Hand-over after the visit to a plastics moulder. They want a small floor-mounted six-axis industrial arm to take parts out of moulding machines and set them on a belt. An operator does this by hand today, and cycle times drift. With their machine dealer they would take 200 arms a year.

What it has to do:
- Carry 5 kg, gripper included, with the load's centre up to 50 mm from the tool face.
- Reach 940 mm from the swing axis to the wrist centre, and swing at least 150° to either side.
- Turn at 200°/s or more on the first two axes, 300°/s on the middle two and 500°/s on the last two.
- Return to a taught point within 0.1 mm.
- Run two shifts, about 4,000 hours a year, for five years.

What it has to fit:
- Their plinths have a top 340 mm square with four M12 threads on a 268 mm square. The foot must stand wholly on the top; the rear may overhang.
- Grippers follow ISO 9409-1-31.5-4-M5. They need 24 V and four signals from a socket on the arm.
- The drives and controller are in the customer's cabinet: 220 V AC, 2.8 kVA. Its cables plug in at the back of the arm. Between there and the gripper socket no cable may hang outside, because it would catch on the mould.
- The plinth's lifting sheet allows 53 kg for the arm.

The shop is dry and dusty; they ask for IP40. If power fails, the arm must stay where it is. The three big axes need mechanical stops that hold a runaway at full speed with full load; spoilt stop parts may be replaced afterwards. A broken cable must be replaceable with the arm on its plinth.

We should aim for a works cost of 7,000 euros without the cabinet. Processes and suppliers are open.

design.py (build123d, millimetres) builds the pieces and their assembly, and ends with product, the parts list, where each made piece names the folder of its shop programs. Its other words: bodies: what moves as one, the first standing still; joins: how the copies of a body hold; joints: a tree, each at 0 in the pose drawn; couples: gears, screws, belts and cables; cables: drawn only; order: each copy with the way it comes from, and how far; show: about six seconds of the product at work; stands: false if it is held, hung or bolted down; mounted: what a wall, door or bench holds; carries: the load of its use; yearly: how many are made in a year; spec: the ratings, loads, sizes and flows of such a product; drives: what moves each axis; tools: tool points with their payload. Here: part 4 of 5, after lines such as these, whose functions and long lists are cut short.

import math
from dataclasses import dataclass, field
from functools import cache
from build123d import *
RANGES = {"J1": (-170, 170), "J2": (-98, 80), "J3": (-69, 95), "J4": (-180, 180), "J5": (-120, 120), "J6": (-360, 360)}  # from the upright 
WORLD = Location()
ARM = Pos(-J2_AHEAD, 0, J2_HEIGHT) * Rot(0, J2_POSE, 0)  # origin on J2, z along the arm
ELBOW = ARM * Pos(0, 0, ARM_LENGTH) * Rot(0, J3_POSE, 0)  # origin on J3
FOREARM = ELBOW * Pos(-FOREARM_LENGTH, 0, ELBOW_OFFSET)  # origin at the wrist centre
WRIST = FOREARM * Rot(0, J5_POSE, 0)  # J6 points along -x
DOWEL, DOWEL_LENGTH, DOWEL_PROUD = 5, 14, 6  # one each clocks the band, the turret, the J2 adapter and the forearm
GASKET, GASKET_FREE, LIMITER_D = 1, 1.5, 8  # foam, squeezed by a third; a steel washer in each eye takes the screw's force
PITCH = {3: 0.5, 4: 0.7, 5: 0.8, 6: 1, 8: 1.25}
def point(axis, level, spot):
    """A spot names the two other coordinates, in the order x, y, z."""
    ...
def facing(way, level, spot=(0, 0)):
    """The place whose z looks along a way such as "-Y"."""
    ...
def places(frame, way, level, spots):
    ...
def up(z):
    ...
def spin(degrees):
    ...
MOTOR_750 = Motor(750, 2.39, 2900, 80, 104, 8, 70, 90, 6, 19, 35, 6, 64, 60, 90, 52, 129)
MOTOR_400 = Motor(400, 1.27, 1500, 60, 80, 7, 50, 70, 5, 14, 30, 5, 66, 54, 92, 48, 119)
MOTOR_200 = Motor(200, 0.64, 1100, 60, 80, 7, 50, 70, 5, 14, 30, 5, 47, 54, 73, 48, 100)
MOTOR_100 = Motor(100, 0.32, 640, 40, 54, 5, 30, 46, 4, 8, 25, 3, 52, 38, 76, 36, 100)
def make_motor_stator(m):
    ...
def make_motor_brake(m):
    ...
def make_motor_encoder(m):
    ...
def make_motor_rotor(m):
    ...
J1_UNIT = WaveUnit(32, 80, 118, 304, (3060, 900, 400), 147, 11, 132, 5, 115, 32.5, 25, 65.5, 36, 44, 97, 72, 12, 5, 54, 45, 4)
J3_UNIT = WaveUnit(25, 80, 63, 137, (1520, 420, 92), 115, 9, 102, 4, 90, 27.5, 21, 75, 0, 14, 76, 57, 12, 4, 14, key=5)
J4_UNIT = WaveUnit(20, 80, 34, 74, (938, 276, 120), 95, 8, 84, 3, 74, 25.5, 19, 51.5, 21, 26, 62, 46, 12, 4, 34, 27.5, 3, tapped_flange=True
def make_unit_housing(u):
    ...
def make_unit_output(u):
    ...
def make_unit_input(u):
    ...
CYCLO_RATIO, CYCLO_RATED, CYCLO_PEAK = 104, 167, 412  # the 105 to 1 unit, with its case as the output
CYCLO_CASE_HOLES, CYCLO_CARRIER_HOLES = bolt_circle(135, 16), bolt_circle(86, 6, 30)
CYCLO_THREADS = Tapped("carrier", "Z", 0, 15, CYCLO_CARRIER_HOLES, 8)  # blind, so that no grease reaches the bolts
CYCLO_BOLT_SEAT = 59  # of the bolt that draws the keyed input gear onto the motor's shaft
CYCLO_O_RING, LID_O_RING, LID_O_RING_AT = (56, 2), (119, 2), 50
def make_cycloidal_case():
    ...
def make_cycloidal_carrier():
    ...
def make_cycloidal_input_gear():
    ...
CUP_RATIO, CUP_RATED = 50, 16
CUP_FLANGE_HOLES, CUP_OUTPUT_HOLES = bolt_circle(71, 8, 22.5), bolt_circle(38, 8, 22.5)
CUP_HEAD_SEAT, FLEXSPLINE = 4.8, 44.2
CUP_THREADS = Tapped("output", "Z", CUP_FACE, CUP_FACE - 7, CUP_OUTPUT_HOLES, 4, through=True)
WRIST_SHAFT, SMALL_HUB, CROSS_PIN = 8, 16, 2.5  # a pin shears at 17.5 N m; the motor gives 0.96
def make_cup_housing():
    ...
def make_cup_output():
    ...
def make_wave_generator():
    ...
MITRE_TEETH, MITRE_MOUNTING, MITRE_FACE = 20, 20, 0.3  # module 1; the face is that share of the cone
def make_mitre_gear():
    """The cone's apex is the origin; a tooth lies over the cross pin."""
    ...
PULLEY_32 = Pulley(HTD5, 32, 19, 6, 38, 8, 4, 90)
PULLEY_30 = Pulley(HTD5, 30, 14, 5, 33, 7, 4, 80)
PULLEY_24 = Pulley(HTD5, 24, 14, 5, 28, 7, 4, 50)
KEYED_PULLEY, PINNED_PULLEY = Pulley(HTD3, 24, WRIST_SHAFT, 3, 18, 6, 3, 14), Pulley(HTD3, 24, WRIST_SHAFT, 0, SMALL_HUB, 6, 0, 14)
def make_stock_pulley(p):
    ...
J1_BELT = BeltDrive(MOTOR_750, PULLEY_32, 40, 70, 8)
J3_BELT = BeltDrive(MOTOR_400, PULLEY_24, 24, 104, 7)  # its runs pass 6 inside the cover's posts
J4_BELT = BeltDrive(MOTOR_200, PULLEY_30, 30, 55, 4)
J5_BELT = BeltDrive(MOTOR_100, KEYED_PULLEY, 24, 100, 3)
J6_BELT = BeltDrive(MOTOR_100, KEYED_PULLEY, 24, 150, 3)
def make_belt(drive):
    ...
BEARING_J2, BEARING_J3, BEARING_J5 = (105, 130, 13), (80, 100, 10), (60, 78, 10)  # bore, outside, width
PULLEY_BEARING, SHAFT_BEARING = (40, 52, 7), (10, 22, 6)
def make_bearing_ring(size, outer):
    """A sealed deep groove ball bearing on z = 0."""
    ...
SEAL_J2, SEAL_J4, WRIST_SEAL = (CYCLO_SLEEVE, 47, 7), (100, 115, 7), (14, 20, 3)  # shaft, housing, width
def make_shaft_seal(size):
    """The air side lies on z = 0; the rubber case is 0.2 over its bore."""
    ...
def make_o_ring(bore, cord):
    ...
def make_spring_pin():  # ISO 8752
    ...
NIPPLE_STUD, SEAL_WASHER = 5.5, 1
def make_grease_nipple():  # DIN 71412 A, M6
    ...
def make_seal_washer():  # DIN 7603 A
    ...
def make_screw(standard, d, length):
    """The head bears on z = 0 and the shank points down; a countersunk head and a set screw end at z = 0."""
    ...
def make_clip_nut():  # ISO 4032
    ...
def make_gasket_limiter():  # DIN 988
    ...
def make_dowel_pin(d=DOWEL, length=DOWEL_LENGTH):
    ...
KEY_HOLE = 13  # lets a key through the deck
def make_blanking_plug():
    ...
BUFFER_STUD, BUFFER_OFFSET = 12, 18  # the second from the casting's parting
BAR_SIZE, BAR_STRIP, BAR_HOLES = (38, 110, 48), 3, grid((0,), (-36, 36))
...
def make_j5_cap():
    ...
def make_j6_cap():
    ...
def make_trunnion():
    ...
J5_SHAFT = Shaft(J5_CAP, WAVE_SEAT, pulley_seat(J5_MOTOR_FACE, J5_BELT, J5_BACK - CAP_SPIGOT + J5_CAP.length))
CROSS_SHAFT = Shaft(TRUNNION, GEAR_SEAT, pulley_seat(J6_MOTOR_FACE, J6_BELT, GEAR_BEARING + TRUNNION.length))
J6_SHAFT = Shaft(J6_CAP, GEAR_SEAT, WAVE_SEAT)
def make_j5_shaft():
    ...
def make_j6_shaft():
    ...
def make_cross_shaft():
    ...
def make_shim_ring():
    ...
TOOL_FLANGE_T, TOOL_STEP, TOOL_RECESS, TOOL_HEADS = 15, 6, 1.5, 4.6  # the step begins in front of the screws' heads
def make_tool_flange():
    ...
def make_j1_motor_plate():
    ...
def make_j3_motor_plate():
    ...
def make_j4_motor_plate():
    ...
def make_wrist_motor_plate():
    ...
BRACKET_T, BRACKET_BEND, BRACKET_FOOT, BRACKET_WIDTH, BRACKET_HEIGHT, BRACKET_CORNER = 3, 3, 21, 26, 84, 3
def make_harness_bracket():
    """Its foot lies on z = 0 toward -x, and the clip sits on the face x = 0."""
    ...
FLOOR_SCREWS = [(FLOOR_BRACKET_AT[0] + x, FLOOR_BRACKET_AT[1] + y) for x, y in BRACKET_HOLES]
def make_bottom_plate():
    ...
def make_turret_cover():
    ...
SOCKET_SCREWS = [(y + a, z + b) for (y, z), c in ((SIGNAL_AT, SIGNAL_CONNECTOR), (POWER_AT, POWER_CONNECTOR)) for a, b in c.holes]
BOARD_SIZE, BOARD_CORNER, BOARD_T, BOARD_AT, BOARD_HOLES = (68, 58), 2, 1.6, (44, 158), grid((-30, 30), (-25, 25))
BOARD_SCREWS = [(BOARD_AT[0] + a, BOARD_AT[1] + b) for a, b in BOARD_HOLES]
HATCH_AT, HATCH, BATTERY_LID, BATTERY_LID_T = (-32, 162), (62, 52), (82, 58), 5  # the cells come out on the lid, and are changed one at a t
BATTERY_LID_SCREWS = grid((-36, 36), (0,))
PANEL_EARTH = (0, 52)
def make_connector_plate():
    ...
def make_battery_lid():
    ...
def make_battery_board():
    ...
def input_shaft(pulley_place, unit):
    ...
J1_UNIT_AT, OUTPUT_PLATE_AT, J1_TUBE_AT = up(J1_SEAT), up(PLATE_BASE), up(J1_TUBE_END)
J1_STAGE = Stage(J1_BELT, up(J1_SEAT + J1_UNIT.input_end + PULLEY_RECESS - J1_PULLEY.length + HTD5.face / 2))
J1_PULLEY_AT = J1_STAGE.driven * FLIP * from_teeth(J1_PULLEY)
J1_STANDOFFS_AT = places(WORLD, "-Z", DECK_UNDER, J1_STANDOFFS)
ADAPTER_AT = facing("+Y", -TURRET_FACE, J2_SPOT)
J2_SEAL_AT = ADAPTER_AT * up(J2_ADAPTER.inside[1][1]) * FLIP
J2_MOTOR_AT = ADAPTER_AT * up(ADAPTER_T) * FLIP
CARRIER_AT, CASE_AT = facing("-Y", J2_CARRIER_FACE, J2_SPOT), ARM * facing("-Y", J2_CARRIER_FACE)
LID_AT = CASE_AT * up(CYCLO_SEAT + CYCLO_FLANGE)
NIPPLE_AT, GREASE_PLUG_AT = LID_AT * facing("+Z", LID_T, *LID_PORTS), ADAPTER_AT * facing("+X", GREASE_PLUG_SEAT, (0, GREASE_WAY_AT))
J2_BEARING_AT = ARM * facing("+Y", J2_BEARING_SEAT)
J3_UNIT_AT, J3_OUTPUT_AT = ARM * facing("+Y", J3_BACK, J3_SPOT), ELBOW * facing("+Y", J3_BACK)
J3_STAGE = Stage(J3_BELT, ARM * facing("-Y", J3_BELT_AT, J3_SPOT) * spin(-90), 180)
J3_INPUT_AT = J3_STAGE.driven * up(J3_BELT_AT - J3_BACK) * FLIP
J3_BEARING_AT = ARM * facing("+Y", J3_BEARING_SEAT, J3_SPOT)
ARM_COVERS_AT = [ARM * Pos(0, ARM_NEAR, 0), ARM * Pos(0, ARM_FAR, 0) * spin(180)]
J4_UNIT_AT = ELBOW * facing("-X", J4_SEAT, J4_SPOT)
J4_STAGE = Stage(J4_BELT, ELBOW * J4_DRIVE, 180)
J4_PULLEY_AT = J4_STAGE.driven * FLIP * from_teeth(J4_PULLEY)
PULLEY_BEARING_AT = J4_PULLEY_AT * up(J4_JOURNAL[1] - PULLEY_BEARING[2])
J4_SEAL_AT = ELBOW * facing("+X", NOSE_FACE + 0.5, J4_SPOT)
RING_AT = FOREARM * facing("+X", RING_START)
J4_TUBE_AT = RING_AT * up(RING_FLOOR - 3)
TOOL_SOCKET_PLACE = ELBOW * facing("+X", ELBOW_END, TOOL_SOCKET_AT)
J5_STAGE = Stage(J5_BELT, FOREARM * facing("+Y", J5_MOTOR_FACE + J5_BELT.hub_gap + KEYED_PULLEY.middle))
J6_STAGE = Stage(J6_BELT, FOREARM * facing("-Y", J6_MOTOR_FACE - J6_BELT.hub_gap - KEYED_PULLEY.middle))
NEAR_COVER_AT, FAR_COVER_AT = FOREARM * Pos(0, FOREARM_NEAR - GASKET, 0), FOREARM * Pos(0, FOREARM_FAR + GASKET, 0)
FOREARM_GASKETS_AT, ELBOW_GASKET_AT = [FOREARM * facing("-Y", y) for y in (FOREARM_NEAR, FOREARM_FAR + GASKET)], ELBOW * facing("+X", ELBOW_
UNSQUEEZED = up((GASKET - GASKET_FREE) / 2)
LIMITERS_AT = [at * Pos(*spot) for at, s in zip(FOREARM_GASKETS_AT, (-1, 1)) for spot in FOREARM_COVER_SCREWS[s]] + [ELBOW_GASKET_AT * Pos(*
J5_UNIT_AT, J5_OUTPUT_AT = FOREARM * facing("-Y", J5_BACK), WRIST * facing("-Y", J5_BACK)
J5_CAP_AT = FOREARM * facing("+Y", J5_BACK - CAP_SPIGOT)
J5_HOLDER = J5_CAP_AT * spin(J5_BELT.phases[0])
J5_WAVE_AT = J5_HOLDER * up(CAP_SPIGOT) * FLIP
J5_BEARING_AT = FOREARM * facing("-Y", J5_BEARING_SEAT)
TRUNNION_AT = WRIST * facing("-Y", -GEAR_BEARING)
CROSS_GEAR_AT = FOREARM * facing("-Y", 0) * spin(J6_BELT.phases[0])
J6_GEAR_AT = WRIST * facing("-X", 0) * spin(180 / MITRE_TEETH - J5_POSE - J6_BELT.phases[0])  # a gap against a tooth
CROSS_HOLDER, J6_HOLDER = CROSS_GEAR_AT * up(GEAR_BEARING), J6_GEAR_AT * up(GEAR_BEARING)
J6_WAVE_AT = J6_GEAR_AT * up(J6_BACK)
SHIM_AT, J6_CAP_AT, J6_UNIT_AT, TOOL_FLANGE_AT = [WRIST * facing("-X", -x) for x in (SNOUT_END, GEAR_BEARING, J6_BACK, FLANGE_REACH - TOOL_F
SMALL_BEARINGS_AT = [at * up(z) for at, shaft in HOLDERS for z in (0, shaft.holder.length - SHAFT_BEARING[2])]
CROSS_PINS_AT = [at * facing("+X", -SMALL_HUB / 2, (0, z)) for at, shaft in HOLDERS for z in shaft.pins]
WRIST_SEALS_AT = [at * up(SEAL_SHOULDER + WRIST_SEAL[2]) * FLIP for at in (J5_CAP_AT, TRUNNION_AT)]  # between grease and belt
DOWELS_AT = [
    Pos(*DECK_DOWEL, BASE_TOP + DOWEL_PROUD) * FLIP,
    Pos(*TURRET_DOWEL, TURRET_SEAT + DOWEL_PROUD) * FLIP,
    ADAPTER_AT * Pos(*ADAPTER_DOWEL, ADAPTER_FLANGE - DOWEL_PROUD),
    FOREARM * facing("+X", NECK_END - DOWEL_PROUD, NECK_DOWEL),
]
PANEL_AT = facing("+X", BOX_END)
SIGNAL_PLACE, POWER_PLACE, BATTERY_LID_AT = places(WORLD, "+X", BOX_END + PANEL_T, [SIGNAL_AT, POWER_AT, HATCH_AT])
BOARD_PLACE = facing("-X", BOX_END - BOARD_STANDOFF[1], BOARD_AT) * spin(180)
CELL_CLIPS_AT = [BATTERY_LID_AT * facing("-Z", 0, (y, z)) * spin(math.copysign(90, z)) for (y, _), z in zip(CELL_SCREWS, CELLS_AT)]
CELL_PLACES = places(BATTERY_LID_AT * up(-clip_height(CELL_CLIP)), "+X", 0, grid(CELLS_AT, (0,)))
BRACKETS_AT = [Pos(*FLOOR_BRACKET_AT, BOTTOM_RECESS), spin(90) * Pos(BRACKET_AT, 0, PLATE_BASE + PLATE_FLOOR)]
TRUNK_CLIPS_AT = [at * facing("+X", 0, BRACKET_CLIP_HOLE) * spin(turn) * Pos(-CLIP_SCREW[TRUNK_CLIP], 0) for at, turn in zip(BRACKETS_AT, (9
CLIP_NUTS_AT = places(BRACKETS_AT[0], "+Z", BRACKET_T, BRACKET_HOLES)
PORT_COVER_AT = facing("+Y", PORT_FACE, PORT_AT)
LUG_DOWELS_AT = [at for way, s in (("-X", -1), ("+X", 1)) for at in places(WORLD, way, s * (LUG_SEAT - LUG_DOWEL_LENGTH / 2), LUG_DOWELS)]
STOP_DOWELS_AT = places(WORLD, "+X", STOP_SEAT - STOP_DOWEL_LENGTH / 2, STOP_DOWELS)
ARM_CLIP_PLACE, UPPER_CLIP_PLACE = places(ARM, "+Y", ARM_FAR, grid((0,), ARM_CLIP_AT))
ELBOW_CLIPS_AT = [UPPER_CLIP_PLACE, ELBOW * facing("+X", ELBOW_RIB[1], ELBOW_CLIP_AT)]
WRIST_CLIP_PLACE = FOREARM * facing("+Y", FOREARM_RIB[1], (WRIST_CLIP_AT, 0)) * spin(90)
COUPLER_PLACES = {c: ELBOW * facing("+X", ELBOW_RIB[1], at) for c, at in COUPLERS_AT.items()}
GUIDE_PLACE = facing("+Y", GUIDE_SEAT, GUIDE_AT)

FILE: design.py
EARTH_POINTS = {  # each is masked from paint; its terminal points along x
    "Panel": ("base", facing("-X", BOX_END, PANEL_EARTH) * spin(-90)),
    "Base": ("base", facing("+X", BASE_EARTH_FACE, BASE_EARTH) * spin(90)),
    "Turret": ("turret", facing("+Y", TURRET_EARTH_FACE, TURRET_EARTH) * spin(180)),
    "Arm": ("upper arm", ARM * facing("+Y", ARM_FAR, ARM_EARTH) * spin(90)),
    "Elbow": ("elbow", ELBOW * facing("+X", ELBOW_RIB[1], ELBOW_EARTH) * spin(-90)),
    "Forearm": ("forearm", FOREARM * facing("+Y", FOREARM_RIB[1], FOREARM_EARTH) * spin(180)),
}
BUFFERS_AT = {"Round buffer": beside_parting(J2_BUFFER_SEAT), "J3 up buffer": ARM * J3_UP_BUFFER_AT, "J3 down buffer": ELBOW * beside_parting(J3_DOWN_SEAT)}


# ================================================================ screws
# The cap screws are of class 12.9. All go in with medium threadlocker, which also seals the threads that open into grease; the earth screws go in dry.
@dataclass(frozen=True)
class Screws:
    d: int
    length: int
    body: str
    at: list
    standard: str = "ISO4762"


def motor_screws(motor, at, length, body):
    return Screws(motor.screw, length, body, places(at, "-Z", -motor.flange, motor.holes))


def pulley_screws(shape, unit, at, length, body):
    return Screws(unit.input_screw, length, body, places(at, "+Z", shape.inside[1][1], unit.input_threads.spots))


def set_screw(pulley, at, body):
    """Its tip bears on the key."""
    length = 6 if pulley.set_screw > 3 else 4
    return Screws(pulley.set_screw, length, body, places(at, "+X", pulley.thread.end + length, pulley.thread.spots), "ISO4026")


def motor_set_screw(stage, body):
    return set_screw(stage.drive.pulley, stage.motor_pulley, body)


def clip_screws(d, clips, length, body):
    return Screws(5, length, body, [at * Pos(CLIP_SCREW[d], 0, CLIP_LEGS) for at in clips])


SCREWS = {
    "Deck screw": Screws(6, 20, "base", places(WORLD, "+Z", DECK_TOP - 1, DECK_SCREWS)),
    "Index plate screw": Screws(4, 12, "base", places(WORLD, "-X", INDEX_SEAT - INDEX_T, INDEX_SCREWS), "ISO7380"),
    "Stop block screw": Screws(8, 35, "base", places(WORLD, "+X", STOP_FOOT, STOP_SCREWS)),
    "J1 flange screw": Screws(5, 20, "base", places(J1_UNIT_AT, "+Z", J1_UNIT.flange, J1_UNIT.flange_spots())),
    "J1 pulley screw": pulley_screws(J1_PULLEY, J1_UNIT, J1_PULLEY_AT, 20, "J1 input"),
    "J1 motor screw": motor_screws(MOTOR_750, J1_STAGE.motor, 16, "base"),
    "J1 set screw": motor_set_screw(J1_STAGE, "J1 rotor"),
    "J1 plate screw": Screws(6, 16, "base", places(J1_STAGE.plate, "-Z", 0, J1_PLATE_SLOTS)),
    "J1 output screw": Screws(5, 16, "turret", places(OUTPUT_PLATE_AT, "+Z", PLATE_FLOOR, J1_UNIT.output_threads.spots)),
    "J1 tube screw": Screws(3, 8, "turret", places(J1_TUBE_AT, "+Z", J1_TUBE.length, J1_TUBE_SCREWS)),
    "Turret screw": Screws(6, 20, "turret", places(OUTPUT_PLATE_AT, "-Z", PLATE_FLANGE, TURRET_SCREWS)),
    "Turret bracket screw": Screws(5, 12, "turret", places(BRACKETS_AT[1], "+Z", BRACKET_T, BRACKET_HOLES)),
    "Turret clip screw": clip_screws(TRUNK_CLIP, TRUNK_CLIPS_AT[1:], 8, "turret"),
    "Turret cover screw": Screws(4, 8, "turret", places(PORT_COVER_AT, "+Z", PORT_COVER_T, PORT_SCREWS), "ISO7380"),
    "Front lug screw": Screws(6, 50, "turret", places(WORLD, "-X", -LUG_HEAD_SEAT, LUG_SCREWS)),
    "Rear lug screw": Screws(6, 50, "turret", places(WORLD, "+X", LUG_HEAD_SEAT, LUG_SCREWS)),
    "Adapter screw": Screws(6, 16, "turret", places(ADAPTER_AT, "-Z", ADAPTER_HEAD_SEAT, ADAPTER_SCREWS)),
    "J2 motor screw": motor_screws(MOTOR_750, J2_MOTOR_AT, 20, "turret"),
    "J2 gear bolt": Screws(5, 50, "J2 rotor", [CARRIER_AT * up(CYCLO_BOLT_SEAT)]),
    "J2 carrier bolt": Screws(8, 20, "turret", places(ADAPTER_AT, "+Z", CARRIER_BOLT_SEAT, CYCLO_CARRIER_HOLES)),
    "J2 case screw": Screws(6, 50, "upper arm", places(LID_AT, "+Z", LID_FLANGE, CYCLO_CASE_HOLES)),
    "J2 grease plug": Screws(6, 6, "turret", [GREASE_PLUG_AT * up(SEAL_WASHER)]),
    "J2 sleeve screw": Screws(5, 12, "upper arm", places(J2_BEARING_AT, "+Z", J2_SLEEVE.length, J2_SLEEVE_FEATURES[0].spots)),
    "J3 sleeve screw": Screws(5, 12, "upper arm", places(J3_BEARING_AT, "+Z", J3_SLEEVE.length, J3_SLEEVE_FEATURES[0].spots)),
    "J3 flange screw": Screws(4, 16, "upper arm", places(J3_UNIT_AT, "-Z", 0, J3_UNIT.flange_spots())),
    "J3 shaft set screw": set_screw(PULLEY_24, J3_STAGE.stock_pulley, "J3 input"),
    "J3 motor screw": motor_screws(MOTOR_400, J3_STAGE.motor, 12, "upper arm"),
    "J3 set screw": motor_set_screw(J3_STAGE, "J3 rotor"),
    "J3 plate screw": Screws(5, 16, "upper arm", places(J3_STAGE.plate, "+Z", MOTOR_PLATE_T, J3_PLATE_SLOTS)),
    "Guide screw": Screws(3, 10, "turret", places(GUIDE_PLACE, "+Z", GUIDE_EAR, [(x, -z) for x, z in GUIDE_SCREWS])),
    "Bar buffer screw": Screws(6, 16, "upper arm", places(ARM * BAR_AT, "+Z", BAR_STRIP, BAR_HOLES)),
    "Arm clip screw": Screws(5, 8, "upper arm", places(ARM, "+Y", ARM_FAR + CLIP_LEGS, ARM_CLIP_SCREWS)),
    "Elbow clip screw": clip_screws(ELBOW_CLIP, ELBOW_CLIPS_AT[1:], 8, "elbow"),
    "Coupler screw": Screws(3, 10, "elbow", places(ELBOW, "+X", ELBOW_RIB[1] + COUPLER_EAR, COUPLER_SCREWS)),
    "Wrist clip screw": clip_screws(WRIST_CLIP, [WRIST_CLIP_PLACE], 8, "forearm"),
    "Near arm cover screw": Screws(4, 50, "upper arm", places(ARM_COVERS_AT[0], "-Y", COVER_SINK - ARM_COVER_DEPTH, ARM_COVER_SCREWS), "ISO10642"),
    "Far arm cover screw": Screws(4, 50, "upper arm", places(ARM_COVERS_AT[1], "-Y", COVER_SINK - ARM_COVER_DEPTH, ARM_COVER_SCREWS), "ISO10642"),
    "J3 output screw": Screws(4, 12, "elbow", places(ELBOW, "+Y", J3_HEAD_SEAT, J3_UNIT.output_threads.spots)),
    "J4 flange screw": Screws(3, 16, "elbow", places(ELBOW, "+X", BULKHEAD_END, J4_UNIT.flange_spots(J4_SPOT))),
    "J4 pulley screw": pulley_screws(J4_PULLEY, J4_UNIT, J4_PULLEY_AT, 12, "J4 input"),
    "J4 motor screw": motor_screws(MOTOR_200, J4_STAGE.motor, 12, "elbow"),
    "J4 set screw": motor_set_screw(J4_STAGE, "J4 rotor"),
    "J4 plate screw": Screws(4, 12, "elbow", places(J4_STAGE.plate, "-Z", 0, J4_PLATE_SLOTS)),
    "Elbow cover screw": Screws(4, 40, "elbow", places(ELBOW, "+X", ELBOW_COVER_HEADS, ELBOW_COVER_SCREWS)),
    "Tool socket screw": Screws(3, 10, "elbow", places(TOOL_SOCKET_PLACE, "+Z", SOCKET_FLANGE, TOOL_CONNECTOR.holes)),
    "J4 output screw": Screws(4, 12, "forearm", places(RING_AT, "-Z", RING_FLOOR, J4_UNIT.output_threads.spots)),
    "J4 tube screw": Screws(3, 8, "forearm", places(J4_TUBE_AT, "-Z", 0, J4_TUBE_SCREWS)),
    "Neck screw": Screws(4, 16, "forearm", places(RING_AT, "+Z", RING_HEADS, NECK_SCREWS)),
    "J5 flange screw": Screws(3, 20, "forearm", places(J5_CAP_AT, "+Z", CAP_SPIGOT + J5_CAP_T, CUP_FLANGE_HOLES)),
    "J5 motor screw": motor_screws(MOTOR_100, J5_STAGE.motor, 10, "forearm"),
    "J5 set screw": motor_set_screw(J5_STAGE, "J5 rotor"),
    "J5 plate screw": Screws(4, 12, "forearm", places(J5_STAGE.plate, "+Z", WRIST_PLATE_T, WRIST_PLATE_SLOTS)),
    "J6 motor screw": motor_screws(MOTOR_100, J6_STAGE.motor, 10, "forearm"),
    "J6 set screw": motor_set_screw(J6_STAGE, "J6 rotor"),
    "J6 plate screw": Screws(4, 12, "forearm", places(J6_STAGE.plate, "+Z", WRIST_PLATE_T, WRIST_PLATE_SLOTS)),
    "Near forearm cover screw": Screws(4, 20, "forearm", places(NEAR_COVER_AT, "-Y", -FOREARM_COVER_HEADS, FOREARM_COVER_SCREWS[-1])),
    "Far forearm cover screw": Screws(4, 20, "forearm", places(FAR_COVER_AT, "+Y", FOREARM_COVER_HEADS, FOREARM_COVER_SCREWS[1])),
    "J5 output screw": Screws(4, 10, "wrist", places(WRIST, "-Y", GEAR_ROOM_END, CUP_OUTPUT_HOLES)),
    "Trunnion screw": Screws(3, 25, "wrist", places(TRUNNION_AT, "+Z", TRUNNION.length, TRUNNION_SCREWS)),
    "J6 cap screw": Screws(4, 16, "wrist", places(J6_CAP_AT, "+Z", J6_CAP_FEATURES[0].end, SNOUT_SCREWS)),
    "Wrist grease plug": Screws(6, 6, "wrist", places(WRIST, "-Z", WRIST_GREASE_PORT.start + 0.2, WRIST_GREASE_PORT.spots), "ISO4026"),
    "J6 flange screw": Screws(3, 12, "wrist", places(J6_UNIT_AT, "+Z", CUP_HEAD_SEAT, CUP_FLANGE_HOLES)),
    "Tool flange screw": Screws(4, 8, "flange", places(TOOL_FLANGE_AT, "+Z", TOOL_HEADS, CUP_OUTPUT_HOLES)),
    "Base bracket screw": Screws(5, 12, "base", places(WORLD, "-Z", BOTTOM_RECESS - BOTTOM_PLATE_T, FLOOR_SCREWS), "ISO7380"),
    "Base clip screw": clip_screws(TRUNK_CLIP, TRUNK_CLIPS_AT[:1], 8, "base"),
    "Bottom plate screw": Screws(4, 8, "base", places(WORLD, "-Z", BOTTOM_RECESS - BOTTOM_PLATE_T, BOTTOM_SCREWS), "ISO7380"),
    "Base socket screw": Screws(4, 10, "base", places(PANEL_AT, "+Z", PANEL_T + SOCKET_FLANGE, SOCKET_SCREWS)),
    "Board screw": Screws(3, 6, "base", places(BOARD_PLACE, "+Z", BOARD_T, BOARD_HOLES)),
    "Cell clip screw": clip_screws(CELL_CLIP, CELL_CLIPS_AT, 6, "base"),
    "Battery lid screw": Screws(3, 10, "base", places(BATTERY_LID_AT, "+Z", BATTERY_LID_T, BATTERY_LID_SCREWS)),
    **{f"{name} earth screw": Screws(4, 6 if name == "Panel" else 8, body, [at * up(TOOTHED_T + TERMINAL_T)]) for name, (body, at) in EARTH_POINTS.items()},
    "Connector plate screw": Screws(4, 12, "base", places(PANEL_AT, "+Z", PANEL_T, PANEL_SCREWS)),
}


def screws(name):
    group = SCREWS[name]
    return [at * make_screw(group.standard, group.d, group.length) for at in group.at]


if __name__ == "__main__":
    assembly = Compound(
        children=[
            WORLD * make_base(),  # Base-1
            WORLD * make_band(),  # Band-1
            WORLD * make_stop_block(),  # Stop block-1
            *[at * make_dowel_pin(STOP_DOWEL, STOP_DOWEL_LENGTH) for at in STOP_DOWELS_AT],  # Stop dowel
            facing("+X", INDEX_SEAT - INDEX_T) * make_index_plate(),  # Index plate-1
            *[at * make_blanking_plug() for at in places(WORLD, "+Z", DECK_UNDER - 1.5, TURRET_SCREWS)],  # Blanking plug
            up(BOTTOM_RECESS - BOTTOM_PLATE_T) * make_bottom_plate(),  # Bottom plate-1
            PANEL_AT * make_connector_plate(),  # Connector plate-1
            SIGNAL_PLACE * make_socket(SIGNAL_CONNECTOR),  # Signal socket-1
            SIGNAL_PLACE * make_hood(SIGNAL_CONNECTOR),  # Signal plug-1
            SIGNAL_PLACE * make_bend_relief(SIGNAL_CONNECTOR),  # Signal bend relief-1

            POWER_PLACE * make_socket(POWER_CONNECTOR),  # Power socket-1
            POWER_PLACE * make_hood(POWER_CONNECTOR),  # Power plug-1
            POWER_PLACE * make_bend_relief(POWER_CONNECTOR),  # Power bend relief-1
            *[at * make_standoff(BOARD_STANDOFF) for at in places(WORLD, "-X", BOX_END, BOARD_SCREWS)],  # Board standoff
            BOARD_PLACE * make_battery_board(),  # Battery board-1
            BATTERY_LID_AT * make_battery_lid(),  # Battery lid-1
            *[at * make_clip_band(CELL_CLIP) for at in CELL_CLIPS_AT],  # Cell clip band
            *[at * make_clip_liner(CELL_CLIP) for at in CELL_CLIPS_AT],  # Cell clip liner
            *[at * make_cell() for at in CELL_PLACES],  # Encoder cell
            *[at * make_toothed_washer() for _, at in EARTH_POINTS.values()],  # Toothed washer
            *[at * up(TOOTHED_T) * make_ring_terminal() for _, at in EARTH_POINTS.values()],  # Earth terminal
            *[at * make_harness_bracket() for at in BRACKETS_AT],  # Harness bracket
            *[at * make_clip_band(TRUNK_CLIP) for at in TRUNK_CLIPS_AT],  # Trunk clip band
            *[at * make_clip_liner(TRUNK_CLIP) for at in TRUNK_CLIPS_AT],  # Trunk clip liner
            *[at * make_clip_nut() for at in CLIP_NUTS_AT],  # Clip nut
            *[at * make_dowel_pin() for at in DOWELS_AT],  # Dowel pin
            J1_UNIT_AT * make_unit_housing(J1_UNIT),  # J1 reducer housing-1
            J1_UNIT_AT * make_unit_output(J1_UNIT),  # J1 reducer output-1
            input_shaft(J1_PULLEY_AT, J1_UNIT) * make_unit_input(J1_UNIT),  # J1 reducer input-1
            J1_PULLEY_AT * make_j1_pulley(),  # J1 pulley-1
            J1_STAGE.plate * make_j1_motor_plate(),  # J1 motor plate-1
            J1_STAGE.motor * make_motor_stator(MOTOR_750),  # J1 motor stator-1
            J1_STAGE.motor * make_motor_brake(MOTOR_750),  # J1 motor brake-1
            J1_STAGE.motor * make_motor_encoder(MOTOR_750),  # J1 motor encoder-1
            J1_STAGE.rotor * make_motor_rotor(MOTOR_750),  # J1 motor rotor-1
            J1_STAGE.motor_pulley * make_stock_pulley(PULLEY_32),  # J1 motor pulley-1
            J1_STAGE.belt * make_belt(J1_BELT),  # J1 belt-1
            *[at * make_standoff(MOTOR_STANDOFF) for at in J1_STANDOFFS_AT],  # Motor standoff
            OUTPUT_PLATE_AT * make_output_plate(),  # Output plate-1
            J1_TUBE_AT * make_j1_tube(),  # J1 cable tube-1
            WORLD * make_turret(),  # Turret-1
            PORT_COVER_AT * make_turret_cover(),  # Turret cover-1
            spin(180) * make_front_lug(),  # Front lug-1
            Pos(-LUG_EYE, 0, STOP_PIN_END) * make_stop_sleeve(),  # Stop sleeve-1
            *[at * make_dowel_pin(LUG_DOWEL, LUG_DOWEL_LENGTH) for at in LUG_DOWELS_AT],  # Lug dowel
            WORLD * make_rear_lug(),  # Rear lug-1
            BUFFERS_AT["Round buffer"] * make_round_buffer(J2_DAMPER),  # Round buffer-1
            BUFFERS_AT["J3 up buffer"] * make_round_buffer(J3_UP_DAMPER),  # J3 up buffer-1
            BUFFERS_AT["J3 down buffer"] * make_round_buffer(J3_DOWN_DAMPER),  # J3 down buffer-1
            GUIDE_PLACE * make_j2_guide(),  # J2 guide-1
            ADAPTER_AT * make_j2_adapter(),  # J2 adapter-1
            J2_SEAL_AT * make_shaft_seal(SEAL_J2),  # J2 shaft seal-1
            J2_MOTOR_AT * make_motor_stator(MOTOR_750),  # J2 motor stator-1
            J2_MOTOR_AT * make_motor_brake(MOTOR_750),  # J2 motor brake-1
            J2_MOTOR_AT * make_motor_encoder(MOTOR_750),  # J2 motor encoder-1
            J2_MOTOR_AT * make_motor_rotor(MOTOR_750),  # J2 motor rotor-1
            CARRIER_AT * make_cycloidal_input_gear(),  # J2 input gear-1
            CARRIER_AT * make_cycloidal_carrier(),  # J2 reducer carrier-1
            CASE_AT * make_cycloidal_case(),  # J2 reducer case-1
            CASE_AT * up(LID_O_RING_AT) * make_o_ring(*LID_O_RING),  # Lid O-ring-1
            LID_AT * make_j2_lid(),  # J2 lid-1
            NIPPLE_AT * make_grease_nipple(),  # Grease nipple-1
            GREASE_PLUG_AT * make_seal_washer(),  # Seal washer-1
            CARRIER_AT * up(0.4 * CYCLO_O_RING[1]) * make_o_ring(*CYCLO_O_RING),  # J2 O-ring-1
            J2_BEARING_AT * make_bearing_ring(BEARING_J2, True),  # J2 bearing outer ring-1
            J2_BEARING_AT * make_bearing_ring(BEARING_J2, False),  # J2 bearing inner ring-1
            J2_BEARING_AT * make_j2_sleeve(),  # J2 sleeve-1
            ARM * make_upper_arm(),  # Upper arm-1
            *[at * make_arm_cover() for at in ARM_COVERS_AT],  # Arm cover
            ARM * BAR_AT * make_bar_buffer(),  # Bar buffer-1
            ARM_CLIP_PLACE * make_clip_band(ARM_CLIP),  # Arm clip band-1
            ARM_CLIP_PLACE * make_clip_liner(ARM_CLIP),  # Arm clip liner-1
            *[at * make_clip_band(ELBOW_CLIP) for at in ELBOW_CLIPS_AT],  # Elbow clip band
            *[at * make_clip_liner(ELBOW_CLIP) for at in ELBOW_CLIPS_AT],  # Elbow clip liner
            J3_UNIT_AT * make_unit_housing(J3_UNIT),  # J3 reducer housing-1
            J3_OUTPUT_AT * make_unit_output(J3_UNIT),  # J3 reducer output-1
            J3_INPUT_AT * make_unit_input(J3_UNIT),  # J3 reducer input-1
            J3_STAGE.stock_pulley * make_stock_pulley(PULLEY_24),  # J3 pulley-1
            J3_STAGE.plate * make_j3_motor_plate(),  # J3 motor plate-1
            J3_STAGE.motor * make_motor_stator(MOTOR_400),  # J3 motor stator-1
            J3_STAGE.motor * make_motor_brake(MOTOR_400),  # J3 motor brake-1
            J3_STAGE.motor * make_motor_encoder(MOTOR_400),  # J3 motor encoder-1
            J3_STAGE.rotor * make_motor_rotor(MOTOR_400),  # J3 motor rotor-1
            J3_STAGE.motor_pulley * make_stock_pulley(PULLEY_24),  # J3 motor pulley-1
            J3_STAGE.belt * make_belt(J3_BELT),  # J3 belt-1
            J3_BEARING_AT * make_bearing_ring(BEARING_J3, True),  # J3 bearing outer ring-1
            J3_BEARING_AT * make_bearing_ring(BEARING_J3, False),  # J3 bearing inner ring-1
            J3_BEARING_AT * make_j3_sleeve(),  # J3 sleeve-1
            ELBOW * make_elbow_housing(),  # Elbow housing-1
            ELBOW_GASKET_AT * UNSQUEEZED * make_elbow_gasket(),  # Elbow gasket-1
            ELBOW * make_elbow_cover(),  # Elbow cover-1
            COUPLER_PLACES[POWER_COUPLER] * make_coupler_socket(POWER_COUPLER),  # Coupler socket-1
            COUPLER_PLACES[POWER_COUPLER] * make_coupler_plug(POWER_COUPLER),  # Coupler plug-1
            COUPLER_PLACES[ENCODER_COUPLER] * make_coupler_socket(ENCODER_COUPLER),  # Encoder coupler socket-1
            COUPLER_PLACES[ENCODER_COUPLER] * make_coupler_plug(ENCODER_COUPLER),  # Encoder coupler plug-1
            TOOL_SOCKET_PLACE * make_socket(TOOL_CONNECTOR),  # Tool socket-1
            TOOL_SOCKET_PLACE * make_hood(TOOL_CONNECTOR),  # Tool plug-1
            TOOL_SOCKET_PLACE * make_bend_relief(TOOL_CONNECTOR),  # Tool bend relief-1
            J4_UNIT_AT * make_unit_housing(J4_UNIT),  # J4 reducer housing-1
            J4_UNIT_AT * make_unit_output(J4_UNIT),  # J4 reducer output-1
            input_shaft(J4_PULLEY_AT, J4_UNIT) * make_unit_input(J4_UNIT),  # J4 reducer input-1
            J4_PULLEY_AT * make_j4_pulley(),  # J4 pulley-1
            PULLEY_BEARING_AT * make_bearing_ring(PULLEY_BEARING, True),  # J4 bearing outer ring-1
            PULLEY_BEARING_AT * make_bearing_ring(PULLEY_BEARING, False),  # J4 bearing inner ring-1
            J4_STAGE.plate * make_j4_motor_plate(),  # J4 motor plate-1
            J4_STAGE.motor * make_motor_stator(MOTOR_200),  # J4 motor stator-1
            J4_STAGE.motor * make_motor_brake(MOTOR_200),  # J4 motor brake-1
            J4_STAGE.motor * make_motor_encoder(MOTOR_200),  # J4 motor encoder-1
            J4_STAGE.rotor * make_motor_rotor(MOTOR_200),  # J4 motor rotor-1
            J4_STAGE.motor_pulley * make_stock_pulley(PULLEY_30),  # J4 motor pulley-1
            J4_STAGE.belt * make_belt(J4_BELT),  # J4 belt-1
            J4_SEAL_AT * make_shaft_seal(SEAL_J4),  # J4 shaft seal-1
            RING_AT * make_j4_ring(),  # J4 ring-1
            J4_TUBE_AT * make_j4_tube(),  # J4 cable tube-1
            WRIST_CLIP_PLACE * make_clip_band(WRIST_CLIP),  # Wrist clip band-1
            WRIST_CLIP_PLACE * make_clip_liner(WRIST_CLIP),  # Wrist clip liner-1
            FOREARM * make_forearm(),  # Forearm-1
            FOREARM_GASKETS_AT[0] * UNSQUEEZED * make_near_forearm_gasket(),  # Near forearm gasket-1
            FOREARM_GASKETS_AT[1] * UNSQUEEZED * make_far_forearm_gasket(),  # Far forearm gasket-1
            *[at * make_gasket_limiter() for at in LIMITERS_AT],  # Limiter washer
            NEAR_COVER_AT * make_near_forearm_cover(),  # Near forearm cover-1
            FAR_COVER_AT * make_far_forearm_cover(),  # Far forearm cover-1
            *[stage.plate * make_wrist_motor_plate() for stage in (J5_STAGE, J6_STAGE)],  # Wrist motor plate
            J5_STAGE.motor * make_motor_stator(MOTOR_100),  # J5 motor stator-1
            J5_STAGE.motor * make_motor_brake(MOTOR_100),  # J5 motor brake-1
            J5_STAGE.motor * make_motor_encoder(MOTOR_100),  # J5 motor encoder-1
            J5_STAGE.rotor * make_motor_rotor(MOTOR_100),  # J5 motor rotor-1
            J5_STAGE.motor_pulley * make_stock_pulley(KEYED_PULLEY),  # J5 motor pulley-1
            J5_STAGE.belt * make_belt(J5_BELT),  # J5 belt-1
            J5_STAGE.pinned_pulley * make_stock_pulley(PINNED_PULLEY),  # J5 pulley-1
            J5_CAP_AT * make_j5_cap(),  # J5 cap-1
            J5_HOLDER * up(-J5_SHAFT.before) * make_j5_shaft(),  # J5 shaft-1
            J5_WAVE_AT * make_wave_generator(),  # J5 wave generator-1
            J5_UNIT_AT * make_cup_housing(),  # J5 reducer housing-1
            J5_OUTPUT_AT * make_cup_output(),  # J5 reducer output-1
            J5_BEARING_AT * make_bearing_ring(BEARING_J5, True),  # J5 bearing outer ring-1
            J5_BEARING_AT * make_bearing_ring(BEARING_J5, False),  # J5 bearing inner ring-1
            WRIST * make_wrist_body(),  # Wrist body-1
            TRUNNION_AT * make_trunnion(),  # Trunnion-1
            J6_STAGE.motor * make_motor_stator(MOTOR_100),  # J6 motor stator-1
            J6_STAGE.motor * make_motor_brake(MOTOR_100),  # J6 motor brake-1
            J6_STAGE.motor * make_motor_encoder(MOTOR_100),  # J6 motor encoder-1
            J6_STAGE.rotor * make_motor_rotor(MOTOR_100),  # J6 motor rotor-1
            J6_STAGE.motor_pulley * make_stock_pulley(KEYED_PULLEY),  # J6 motor pulley-1
            J6_STAGE.belt * make_belt(J6_BELT),  # J6 belt-1
            J6_STAGE.pinned_pulley * make_stock_pulley(PINNED_PULLEY),  # J6 pulley-1
            CROSS_HOLDER * up(-CROSS_SHAFT.before) * make_cross_shaft(),  # Cross shaft-1
            *[at * make_mitre_gear() for at in (CROSS_GEAR_AT, J6_GEAR_AT)],  # Mitre gear
            J6_HOLDER * up(-J6_SHAFT.before) * make_j6_shaft(),  # J6 shaft-1
            SHIM_AT * make_shim_ring(),  # Shim ring-1
            J6_CAP_AT * make_j6_cap(),  # J6 cap-1
            J6_WAVE_AT * make_wave_generator(),  # J6 wave generator-1
            J6_UNIT_AT * make_cup_housing(),  # J6 reducer housing-1
            J6_UNIT_AT * make_cup_output(),  # J6 reducer output-1
            TOOL_FLANGE_AT * make_tool_flange(),  # Tool flange-1
            *[at * make_bearing_ring(SHAFT_BEARING, True) for at in SMALL_BEARINGS_AT],  # Shaft bearing outer ring
            *[at * make_bearing_ring(SHAFT_BEARING, False) for at in SMALL_BEARINGS_AT],  # Shaft bearing inner ring
            *[at * make_spring_pin() for at in CROSS_PINS_AT],  # Cross pin
            *[at * make_shaft_seal(WRIST_SEAL) for at in WRIST_SEALS_AT],  # Wrist shaft seal
            TRUNNION_AT * up(TRUNNION_GROOVE) * make_o_ring(*TRUNNION_O_RING),  # Trunnion O-ring-1
            J6_CAP_AT * up(SNOUT_GROOVE) * make_o_ring(*SNOUT_O_RING),  # Snout O-ring-1
            *[at * make_o_ring(*CAP_O_RING) for at in (J5_CAP_AT * up(CAP_GROOVE), J6_UNIT_AT * up(CAP_GROOVE))],  # Cap O-ring
            *screws("Deck screw"),  # Deck screw
            *screws("Index plate screw"),  # Index plate screw
            *screws("Stop block screw"),  # Stop block screw
            *screws("J1 flange screw"),  # J1 flange screw
            *screws("J1 pulley screw"),  # J1 pulley screw
            *screws("J1 motor screw"),  # J1 motor screw
            *screws("J1 set screw"),  # J1 set screw
            *screws("J1 plate screw"),  # J1 plate screw
            *screws("J1 output screw"),  # J1 output screw
            *screws("J1 tube screw"),  # J1 tube screw
            *screws("Turret screw"),  # Turret screw
            *screws("Turret bracket screw"),  # Turret bracket screw
            *screws("Turret clip screw"),  # Turret clip screw
            *screws("Turret cover screw"),  # Turret cover screw
            *screws("Front lug screw"),  # Front lug screw
            *screws("Rear lug screw"),  # Rear lug screw
            *screws("Adapter screw"),  # Adapter screw
            *screws("J2 motor screw"),  # J2 motor screw
            *screws("J2 gear bolt"),  # J2 gear bolt
            *screws("J2 carrier bolt"),  # J2 carrier bolt
            *screws("J2 case screw"),  # J2 case screw
            *screws("J2 grease plug"),  # J2 grease plug
            *screws("J2 sleeve screw"),  # J2 sleeve screw
            *screws("J3 sleeve screw"),  # J3 sleeve screw
            *screws("J3 flange screw"),  # J3 flange screw
            *screws("J3 shaft set screw"),  # J3 shaft set screw
            *screws("J3 motor screw"),  # J3 motor screw
            *screws("J3 set screw"),  # J3 set screw
            *screws("J3 plate screw"),  # J3 plate screw
            *screws("Guide screw"),  # Guide screw
            *screws("Bar buffer screw"),  # Bar buffer screw
            *screws("Arm clip screw"),  # Arm clip screw
            *screws("Elbow clip screw"),  # Elbow clip screw
            *screws("Coupler screw"),  # Coupler screw
            *screws("Wrist clip screw"),  # Wrist clip screw
            *screws("Near arm cover screw"),  # Near arm cover screw
            *screws("Far arm cover screw"),  # Far arm cover screw
            *screws("J3 output screw"),  # J3 output screw
            *screws("J4 flange screw"),  # J4 flange screw
            *screws("J4 pulley screw"),  # J4 pulley screw
            *screws("J4 motor screw"),  # J4 motor screw
            *screws("J4 set screw"),  # J4 set screw
            *screws("J4 plate screw"),  # J4 plate screw
            *screws("Elbow cover screw"),  # Elbow cover screw
            *screws("Tool socket screw"),  # Tool socket screw
            *screws("J4 output screw"),  # J4 output screw
            *screws("J4 tube screw"),  # J4 tube screw
            *screws("Neck screw"),  # Neck screw
            *screws("J5 flange screw"),  # J5 flange screw
            *screws("J5 motor screw"),  # J5 motor screw
            *screws("J5 set screw"),  # J5 set screw
            *screws("J5 plate screw"),  # J5 plate screw
            *screws("J6 motor screw"),  # J6 motor screw
            *screws("J6 set screw"),  # J6 set screw
            *screws("J6 plate screw"),  # J6 plate screw
            *screws("Near forearm cover screw"),  # Near forearm cover screw
            *screws("Far forearm cover screw"),  # Far forearm cover screw
            *screws("J5 output screw"),  # J5 output screw
            *screws("Trunnion screw"),  # Trunnion screw
            *screws("J6 cap screw"),  # J6 cap screw
            *screws("Wrist grease plug"),  # Wrist grease plug
            *screws("J6 flange screw"),  # J6 flange screw
            *screws("Tool flange screw"),  # Tool flange screw
            *screws("Base bracket screw"),  # Base bracket screw
            *screws("Base clip screw"),  # Base clip screw
            *screws("Bottom plate screw"),  # Bottom plate screw
            *screws("Base socket screw"),  # Base socket screw
            *screws("Board screw"),  # Board screw
            *screws("Cell clip screw"),  # Cell clip screw
            *screws("Battery lid screw"),  # Battery lid screw
            *screws("Panel earth screw"),  # Panel earth screw
            *screws("Base earth screw"),  # Base earth screw
            *screws("Turret earth screw"),  # Turret earth screw
            *screws("Arm earth screw"),  # Arm earth screw
            *screws("Elbow earth screw"),  # Elbow earth screw
            *screws("Forearm earth screw"),  # Forearm earth screw
            *screws("Connector plate screw"),  # Connector plate screw
        ]
    )


# ================================================================ the product
def xyz(v):
    return [round(c, 6) + 0.0 for c in v]


def looks(at, axis=(0, 0, 1)):
    """The way that an axis of a place points."""
    return xyz((at * Pos(axis)).position - at.position)


def copies(name, count):
    return [f"{name}-{k + 1}" for k in range(count)]


def first(*names):
    return [f"{name}-1" for name in names]


def screw_copies(name):
    return copies(name, len(SCREWS[name].at))


def thread(d, start, end, male=False):
    return {"male": male, "d": d, "pitch": PITCH[d], "from": xyz(start), "to": xyz(end)}


def threads(tapped):
    return [thread(tapped.d, point(tapped.axis, tapped.start, spot), point(tapped.axis, tapped.end, spot)) for spot in tapped.spots]


def bought(name, material, finish, grams, **more):
    return {"bought": name, "material": material, "finish": finish, "grams": grams, **more}


def motor_pieces(joint, m):
    name = f"AC servo motor {m.watts} W 220 V, {m.torque} N m, {m.frame} frame, keyed shaft, with 24 V brake and 17-bit absolute encoder"
    parts = {"stator": ("aluminium and electrical steel", "black paint", 0.54), "brake": ("steel", "black paint", 0.19), "encoder": ("PBT", "red plastic", 0.04), "rotor": ("steel", "bright steel", 0.23)}
    pieces = {f"{joint} motor {part}": bought(name, material, finish, round(share * m.grams)) for part, (material, finish, share) in parts.items()}
    pieces[f"{joint} motor rotor"]["threads"] = threads(m.end_thread)
    return pieces


def pulley_piece(p):
    name = f"timing pulley {p.form.name}, {p.teeth} teeth, {p.form.width} mm belt, bore {p.bore}, " + (f"keyway {p.key}" if p.key else f"pin hole {CROSS_PIN}")
    return bought(name, "aluminium 6061", "aluminium", p.grams, threads=threads(p.thread) if p.key else [])


def stage_pieces(joint, drive):
    form = drive.pulley.form
    length = drive.belt_teeth * form.pitch
    belt = bought(f"timing belt {form.name}, {form.width} wide, endless, {length} long, {drive.belt_teeth} teeth", "rubber", "black rubber", round(length * form.width * form.pitch / 1400), flexible=True)
    return {**motor_pieces(joint, drive.motor), f"{joint} motor pulley": pulley_piece(drive.pulley), f"{joint} belt": belt}


def unit_pieces(joint, u):
    kind = f"input shaft {u.shaft}" if u.key else f"hollow, bore {u.bore}"
    name = f"strain wave reducer, unit {u.size}, {u.ratio} to 1, {u.rated} N m, {kind}" + ", tapped flange" * u.tapped_flange
    return {
        f"{joint} reducer housing": bought(name, "alloy steel", "grey steel", u.grams[0], threads=threads(u.flange_threads) if u.tapped_flange else []),
        f"{joint} reducer output": bought(name, "bearing steel", "bright steel", u.grams[1], threads=threads(u.output_threads)),
        f"{joint} reducer input": bought(name, "alloy steel", "bright steel", u.grams[2], threads=[] if u.key else threads(u.input_threads)),
    }


def cup_pieces(joint):
    name = f"strain wave reducer, cup unit 17 with crossed rollers, {CUP_RATIO} to 1, {CUP_RATED} N m, pin hole {CROSS_PIN}"
    return {
        f"{joint} reducer housing": bought(name, "alloy steel", "bright steel", 440),
        f"{joint} reducer output": bought(name, "bearing steel", "bright steel", 170, threads=threads(CUP_THREADS)),
        f"{joint} wave generator": bought(name, "alloy steel", "bright steel", 70),
    }


def bearing_pieces(joint, series, size, grams):
    name = f"thin section ball bearing {series}-2RS C3, {size[0]} x {size[1]} x {size[2]}"
    return {f"{joint} bearing {ring} ring": bought(name, "bearing steel", "ground steel", round(share * grams)) for ring, share in (("outer", 0.6), ("inner", 0.4))}


def seal_piece(size, grams):
    return bought(f"rotary shaft seal {size[0]} x {size[1]} x {size[2]}, type A, nbr", "rubber", "black rubber", grams)


def clip_pieces(use, d):
    name = f"cushioned P-clip for {d} mm, steel band {CLIP_WIDTH} wide with long legs, M5"
    return {f"{use} clip band": bought(name, "zinc steel", "zinc steel", round(0.36 * d, 1)), f"{use} clip liner": bought(name, "rubber", "black rubber", d / 10, flexible=True)}


def connector_pieces(use, name, grams):
    parts = {"socket": ("aluminium", "aluminium", 0.4), "plug": ("aluminium", "aluminium", 0.5), "bend relief": ("rubber", "dark grey rubber", 0.1)}
    return {f"{use} {part}": bought(name, material, finish, round(share * grams)) for part, (material, finish, share) in parts.items()}


def damper_piece(b):
    name = f"profile damper, co-polyester elastomer, {b.d} x {b.height}, {b.joules} J in {b.stroke} mm, with screw M8"
    return bought(name, "TPE", "#c9c7c2 rubber", b.grams, threads=[thread(8, (0, 0, 0), (0, 0, -BUFFER_STUD), male=True)])


def standoff_piece(size, material, grams):
    d, height, stud, flats = size
    ends = [thread(d, (0, 0, 0), (0, 0, -stud), male=True), thread(d, (0, 0, height), (0, 0, height - stud))]
    return bought(f"hexagon spacer with stud, {material}, M{d}, {height} high, {flats} across flats", material, material, grams, threads=ends)


CAST, BAR, STEEL, SHEET = "aluminium A356", "aluminium 6061-T6", "steel C45", "steel DC01"
LIGHT, DARK = "#c9c7c2 paint", "#2b3038 paint"
CYCLO_NAME = f"cycloidal reducer 20E, {CYCLO_RATIO} to 1 at the case, {CYCLO_RATED} N m, with input gear"
OUTSIDE = ("cover", "lug", "block", "socket", "lid", "buffer", "earth")  # their screws are plated
O_RINGS = {"J2": CYCLO_O_RING, "Lid": LID_O_RING, "Cap": CAP_O_RING, "Trunnion": TRUNNION_O_RING, "Snout": SNOUT_O_RING}
MADE = [
    (CAST, LIGHT, ["Base", "Turret", "Upper arm", "Arm cover", "Elbow housing", "Elbow cover", "Forearm", "Near forearm cover", "Far forearm cover", "Wrist body"]),
    (CAST, DARK, ["Band"]),
    (BAR, LIGHT, ["Rear lug", "Connector plate", "Battery lid", "Turret cover"]),
    ("structural steel S355", LIGHT, ["Front lug"]),
    (STEEL, LIGHT, ["Stop block"]),
    (BAR, DARK, ["J4 ring", "Shim ring", "Index plate"]),
    (BAR, "aluminium", ["Output plate", "J1 pulley", "J4 pulley", "J2 adapter", "J2 lid", "J5 cap", "J6 cap", "Trunnion"]),
    (BAR, "aluminium", ["J1 motor plate", "J3 motor plate", "J4 motor plate", "Wrist motor plate", "Bottom plate"]),
    (STEEL, "blackened steel", ["J2 sleeve", "J3 sleeve", "Tool flange"]),
    (STEEL, "ground steel", ["J5 shaft", "J6 shaft", "Cross shaft"]),
    (SHEET, "zinc steel", ["Harness bracket"]),
    ("acetal (POM)", "white plastic", ["J1 cable tube", "J4 cable tube"]),
    ("PA12", "white plastic", ["J2 guide"]),
    ("foam", "#c9c7c2 rubber", ["Elbow gasket", "Near forearm gasket", "Far forearm gasket"]),  # closed-cell nitrile
    ("FR4", "green", ["Battery board"]),
]
PIECES = {
    **{name: {"folder": name.lower().replace(" ", "_"), "material": material, "finish": finish} for material, finish, names in MADE for name in names},
    **stage_pieces("J1", J1_BELT),
    **motor_pieces("J2", MOTOR_750),
    **stage_pieces("J3", J3_BELT),

    **stage_pieces("J4", J4_BELT),
    **stage_pieces("J5", J5_BELT),
    **stage_pieces("J6", J6_BELT),
    "J3 pulley": pulley_piece(PULLEY_24),
    "J5 pulley": pulley_piece(PINNED_PULLEY),
    "J6 pulley": pulley_piece(PINNED_PULLEY),
    **unit_pieces("J1", J1_UNIT),
    "J2 reducer case": bought(CYCLO_NAME, "alloy steel", "grey steel", 3200),
    "J2 reducer carrier": bought(CYCLO_NAME, "alloy steel", "bright steel", 1300, threads=threads(CYCLO_THREADS)),
    "J2 input gear": bought(CYCLO_NAME, "alloy steel", "bright steel", 200),
    **unit_pieces("J3", J3_UNIT),
    **unit_pieces("J4", J4_UNIT),
    **cup_pieces("J5"),
    **cup_pieces("J6"),
    "Mitre gear": bought(f"mitre gear, module 1, {MITRE_TEETH} teeth, bore {WRIST_SHAFT}, pin hole {CROSS_PIN}, hardened", "steel", "blackened steel", 14),
    **bearing_pieces("J2", 6821, BEARING_J2, 330),
    **bearing_pieces("J3", 6816, BEARING_J3, 150),
    **bearing_pieces("J4", 6808, PULLEY_BEARING, 33),
    **bearing_pieces("J5", 6812, BEARING_J5, 105),
    "Shaft bearing outer ring": {"bought": "BEARING 6900"},
    "Shaft bearing inner ring": {"bought": "BEARING 6900"},
    "Cross pin": bought(f"spring pin ISO 8752, {CROSS_PIN} x {SMALL_HUB}", "spring steel", "blackened steel", 0.4),
    "Grease nipple": bought("grease nipple DIN 71412 A, M6", "steel", "zinc steel", 3, threads=[thread(6, (0, 0, 0), (0, 0, -NIPPLE_STUD), male=True)]),
    "Seal washer": bought(f"sealing washer DIN 7603 A, 6 x 10 x {SEAL_WASHER}", "copper", "copper", 0.4),
    "Wrist shaft seal": seal_piece(WRIST_SEAL, 0.8),
    "J2 shaft seal": seal_piece(SEAL_J2, 16),
    "J4 shaft seal": seal_piece(SEAL_J4, 30),
    **{f"{use} O-ring": {"bought": "ORING {}x{}".format(*size)} for use, size in O_RINGS.items()},
    "Stop sleeve": bought(f"polyurethane tube spring, 95 Shore A, {STOP_SLEEVE} x {STOP_PIN - 0.5} x {STOP_SLEEVE_LENGTH}", "TPU", "#c9c7c2 rubber", 19),
    "Round buffer": damper_piece(J2_DAMPER),
    "J3 down buffer": damper_piece(J3_DOWN_DAMPER),
    "J3 up buffer": damper_piece(J3_UP_DAMPER),
    "Bar buffer": bought("block buffer, polyurethane 90 Shore A on a steel strip, {} x {} x {}, two holes".format(*BAR_SIZE), "TPU", "#77777a rubber", 310),
    "Blanking plug": bought(f"push-in plug for a hole of {KEY_HOLE}", "rubber", "black rubber", 1),
    **clip_pieces("Trunk", TRUNK_CLIP),
    **clip_pieces("Arm", ARM_CLIP),
    **clip_pieces("Elbow", ELBOW_CLIP),
    **clip_pieces("Wrist", WRIST_CLIP),
    **clip_pieces("Cell", CELL_CLIP),
    **{f"Coupler {part}": bought("in-line power connector, 15 crimp poles at 4.14, 600 V 5 A, keyed and latched, with cable clamp", "PA6", "black plastic", 12) for part in ("socket", "plug")},
    **{f"Encoder coupler {part}": bought("screened in-line signal connector, 12 crimp poles, 30 V 1 A, metal shell with screen clamp, keyed and latched", "zinc", "nickel", 10) for part in ("socket", "plug")},
    **connector_pieces("Signal", "heavy-duty connector size 6B, 24 crimp poles and earth, 250 V 10 A, keyed, with hood and gland", 260),
    **connector_pieces("Power", "heavy-duty connector size 10B, 42 crimp poles and earth, 250 V 10 A, keyed, with hood and gland", 320),
    **connector_pieces("Tool", "heavy-duty connector size 3A, 12 crimp poles and earth, 250 V 10 A, keyed, with hood and gland", 80),
    "Encoder cell": bought("lithium cell ER14505 3.6 V 2.4 Ah, not rechargeable, with leads and plug", "steel", "purple plastic", 19),
    "Earth terminal": bought("crimp ring terminal M4, bare, 2.5-6 mm2", "copper, tinned", "tin", 1.5),
    "Toothed washer": bought("toothed lock washer DIN 6797 A, 4.3", "spring steel", "zinc steel", 0.1),
    "Motor standoff": standoff_piece(MOTOR_STANDOFF, "steel", 30),
    "Board standoff": standoff_piece(BOARD_STANDOFF, "brass", 2),
    "Limiter washer": bought(f"shim washer DIN 988, 4 x {LIMITER_D} x {GASKET}", "steel", "bright steel", 0.3),
    "Dowel pin": {"bought": f"ISO2338 {DOWEL}x{DOWEL_LENGTH}"},
    "Lug dowel": bought(f"hardened dowel pin ISO 8734, {LUG_DOWEL} x {LUG_DOWEL_LENGTH}", "bearing steel", "ground steel", 20),
    "Stop dowel": bought(f"hardened dowel pin ISO 8734, {STOP_DOWEL} x {STOP_DOWEL_LENGTH}", "bearing steel", "ground steel", 11),
    "Clip nut": {"bought": "ISO4032 M5"},
    **{name: {"bought": f"{s.standard} M{s.d}x{s.length}", "finish": "zinc steel" if name.split()[-2] in OUTSIDE or name.startswith("Index") else "blackened steel"} for name, s in SCREWS.items()},
}


def motor_case(joint):
    return first(f"{joint} motor stator", f"{joint} motor brake", f"{joint} motor encoder")


def holder_parts(k, piece):
    """Of the holders, J5's is 0, the trunnion 1 and J6's 2; each has two bearings and two pins."""
    return [f"{piece}-{2 * k + 1}", f"{piece}-{2 * k + 2}"]


def on_shaft(k):
    return holder_parts(k, "Shaft bearing inner ring") + holder_parts(k, "Cross pin")


LIMITERS = copies("Limiter washer", len(LIMITERS_AT))
NEAR_LIMITERS, FAR_LIMITERS, ELBOW_LIMITERS = LIMITERS[:4], LIMITERS[4:8], LIMITERS[8:]
BODIES = {
    "base": first("Base"),
    "J1 rotor": first("J1 motor rotor", "J1 motor pulley"),
    "J1 input": first("J1 reducer input", "J1 pulley"),
    "turret": [
        *first("J1 reducer output", "Output plate", "J1 cable tube", "Turret", "Front lug", "Rear lug", "J2 adapter", "J2 shaft seal", "J2 O-ring", "J2 reducer carrier", "J2 bearing outer ring"),
        *[*first("Turret cover", "Stop sleeve", "J2 guide", "Round buffer", "Seal washer"), *copies("Lug dowel", 4)],
        *["Harness bracket-2", "Trunk clip band-2", "Trunk clip liner-2", "Dowel pin-2", "Dowel pin-3", *motor_case("J2")],
    ],
    "J2 rotor": first("J2 motor rotor", "J2 input gear"),
    "upper arm": [
        *first("Upper arm", "J2 reducer case", "J2 bearing inner ring", "J2 sleeve", "J3 sleeve", "J3 bearing inner ring", "J3 reducer housing", "J3 motor plate", "J3 belt"),
        *first("J2 lid", "Lid O-ring", "Grease nipple"),
        *[*copies("Arm cover", 2), *first("Bar buffer", "Arm clip band", "Arm clip liner", "Elbow clip band", "Elbow clip liner", "J3 up buffer"), *motor_case("J3")],
    ],
    "J3 rotor": first("J3 motor rotor", "J3 motor pulley"),
    "J3 input": first("J3 reducer input", "J3 pulley"),
    "elbow": [
        *first("Elbow housing", "Elbow gasket", "Elbow cover", "Tool socket", "Tool plug", "Tool bend relief", "J3 reducer output", "J3 bearing outer ring"),
        *[*first("J4 reducer housing", "J4 bearing outer ring", "J4 shaft seal", "J4 motor plate", "J4 belt"), *ELBOW_LIMITERS, *motor_case("J4")],
        *[*first("Coupler socket", "Coupler plug", "Encoder coupler socket", "Encoder coupler plug", "J3 down buffer"), "Elbow clip band-2", "Elbow clip liner-2"],
    ],
    "J4 rotor": first("J4 motor rotor", "J4 motor pulley"),
    "J4 input": first("J4 reducer input", "J4 pulley", "J4 bearing inner ring"),
    "forearm": [
        *first("Forearm", "J4 reducer output", "J4 ring", "J4 cable tube", "Near forearm cover", "Far forearm cover", "J5 reducer housing", "J5 cap", "Cap O-ring", "Wrist shaft seal", "J5 bearing outer ring", "J5 belt", "J6 belt"),
        *first("Near forearm gasket", "Far forearm gasket", "Wrist clip band", "Wrist clip liner"),
        *["Dowel pin-4", *NEAR_LIMITERS, *FAR_LIMITERS, *copies("Wrist motor plate", 2), *holder_parts(0, "Shaft bearing outer ring"), *motor_case("J5"), *motor_case("J6")],
    ],
    "J5 rotor": first("J5 motor rotor", "J5 motor pulley"),
    "J5 input": first("J5 shaft", "J5 pulley", "J5 wave generator") + on_shaft(0),
    "wrist": [
        *first("Wrist body", "J5 reducer output", "Trunnion", "J5 bearing inner ring", "Shim ring", "J6 cap", "J6 reducer housing", "Trunnion O-ring", "Snout O-ring"),
        *["Cap O-ring-2", "Wrist shaft seal-2", *holder_parts(1, "Shaft bearing outer ring"), *holder_parts(2, "Shaft bearing outer ring")],
    ],
    "J6 rotor": first("J6 motor rotor", "J6 motor pulley"),
    "J6 cross shaft": first("Cross shaft", "J6 pulley", "Mitre gear") + on_shaft(1),
    "J6 input": ["J6 shaft-1", "Mitre gear-2", "J6 wave generator-1"] + on_shaft(2),
    "flange": first("J6 reducer output", "Tool flange"),
}
BODIES = {body: parts + [copy for name, s in SCREWS.items() if s.body == body for copy in screw_copies(name)] for body, parts in BODIES.items()}
for k, (body, _) in enumerate(EARTH_POINTS.values(), 1):
    BODIES[body] += [f"Toothed washer-{k}", f"Earth terminal-{k}"]

PRESSED = [
    first("J2 bearing outer ring", "Turret"),
    first("J3 bearing outer ring", "Elbow housing"),
    first("J5 bearing inner ring", "Trunnion"),
    first("J4 bearing inner ring", "J4 pulley"),
    *[[ring, shaft] for k, shaft in enumerate(first("J5 shaft", "Cross shaft", "J6 shaft")) for ring in holder_parts(k, "Shaft bearing inner ring")],  # k5, drawn at the bore's size
    *zip(copies("Cross pin", 6), ["J5 wave generator-1", "J5 pulley-1", "Mitre gear-1", "J6 pulley-1", "Mitre gear-2", "J6 wave generator-1"]),
    *[[pin, shaft] for k, shaft in enumerate(first("J5 shaft", "Cross shaft", "J6 shaft")) for pin in holder_parts(k, "Cross pin")],
    *zip(copies("Wrist shaft seal", 2), first("J5 cap", "Trunnion")),
    *zip(copies("Dowel pin", 4), first("Base", "Output plate", "Turret", "J4 ring")),  # m6 in H7 with retaining compound
    first("J2 shaft seal", "J2 adapter"),
    first("J4 shaft seal", "Elbow housing"),
    first("Stop sleeve", "Front lug"),
    *zip(copies("Lug dowel", 4), first("Front lug", "Front lug", "Rear lug", "Rear lug")),
    *[[dowel, "Stop block-1"] for dowel in copies("Stop dowel", 2)],
    *[[plug, "Band-1"] for plug in copies("Blanking plug", len(TURRET_SCREWS))],
]
CLAMPED = [[f"Encoder cell-{k}", f"Cell clip liner-{k}"] for k in (1, 2)]


def hinge(name, on, moves, at, drawn=0):
    span = {"range": [end - drawn for end in RANGES[name]]} if name in RANGES else {}
    return {"name": name, "type": "hinge", "on": on, "moves": moves, "at": xyz(at.position), "axis": looks(at), **span}


def shaft_hinge(name, on, at):
    return hinge(name, on, name, at)
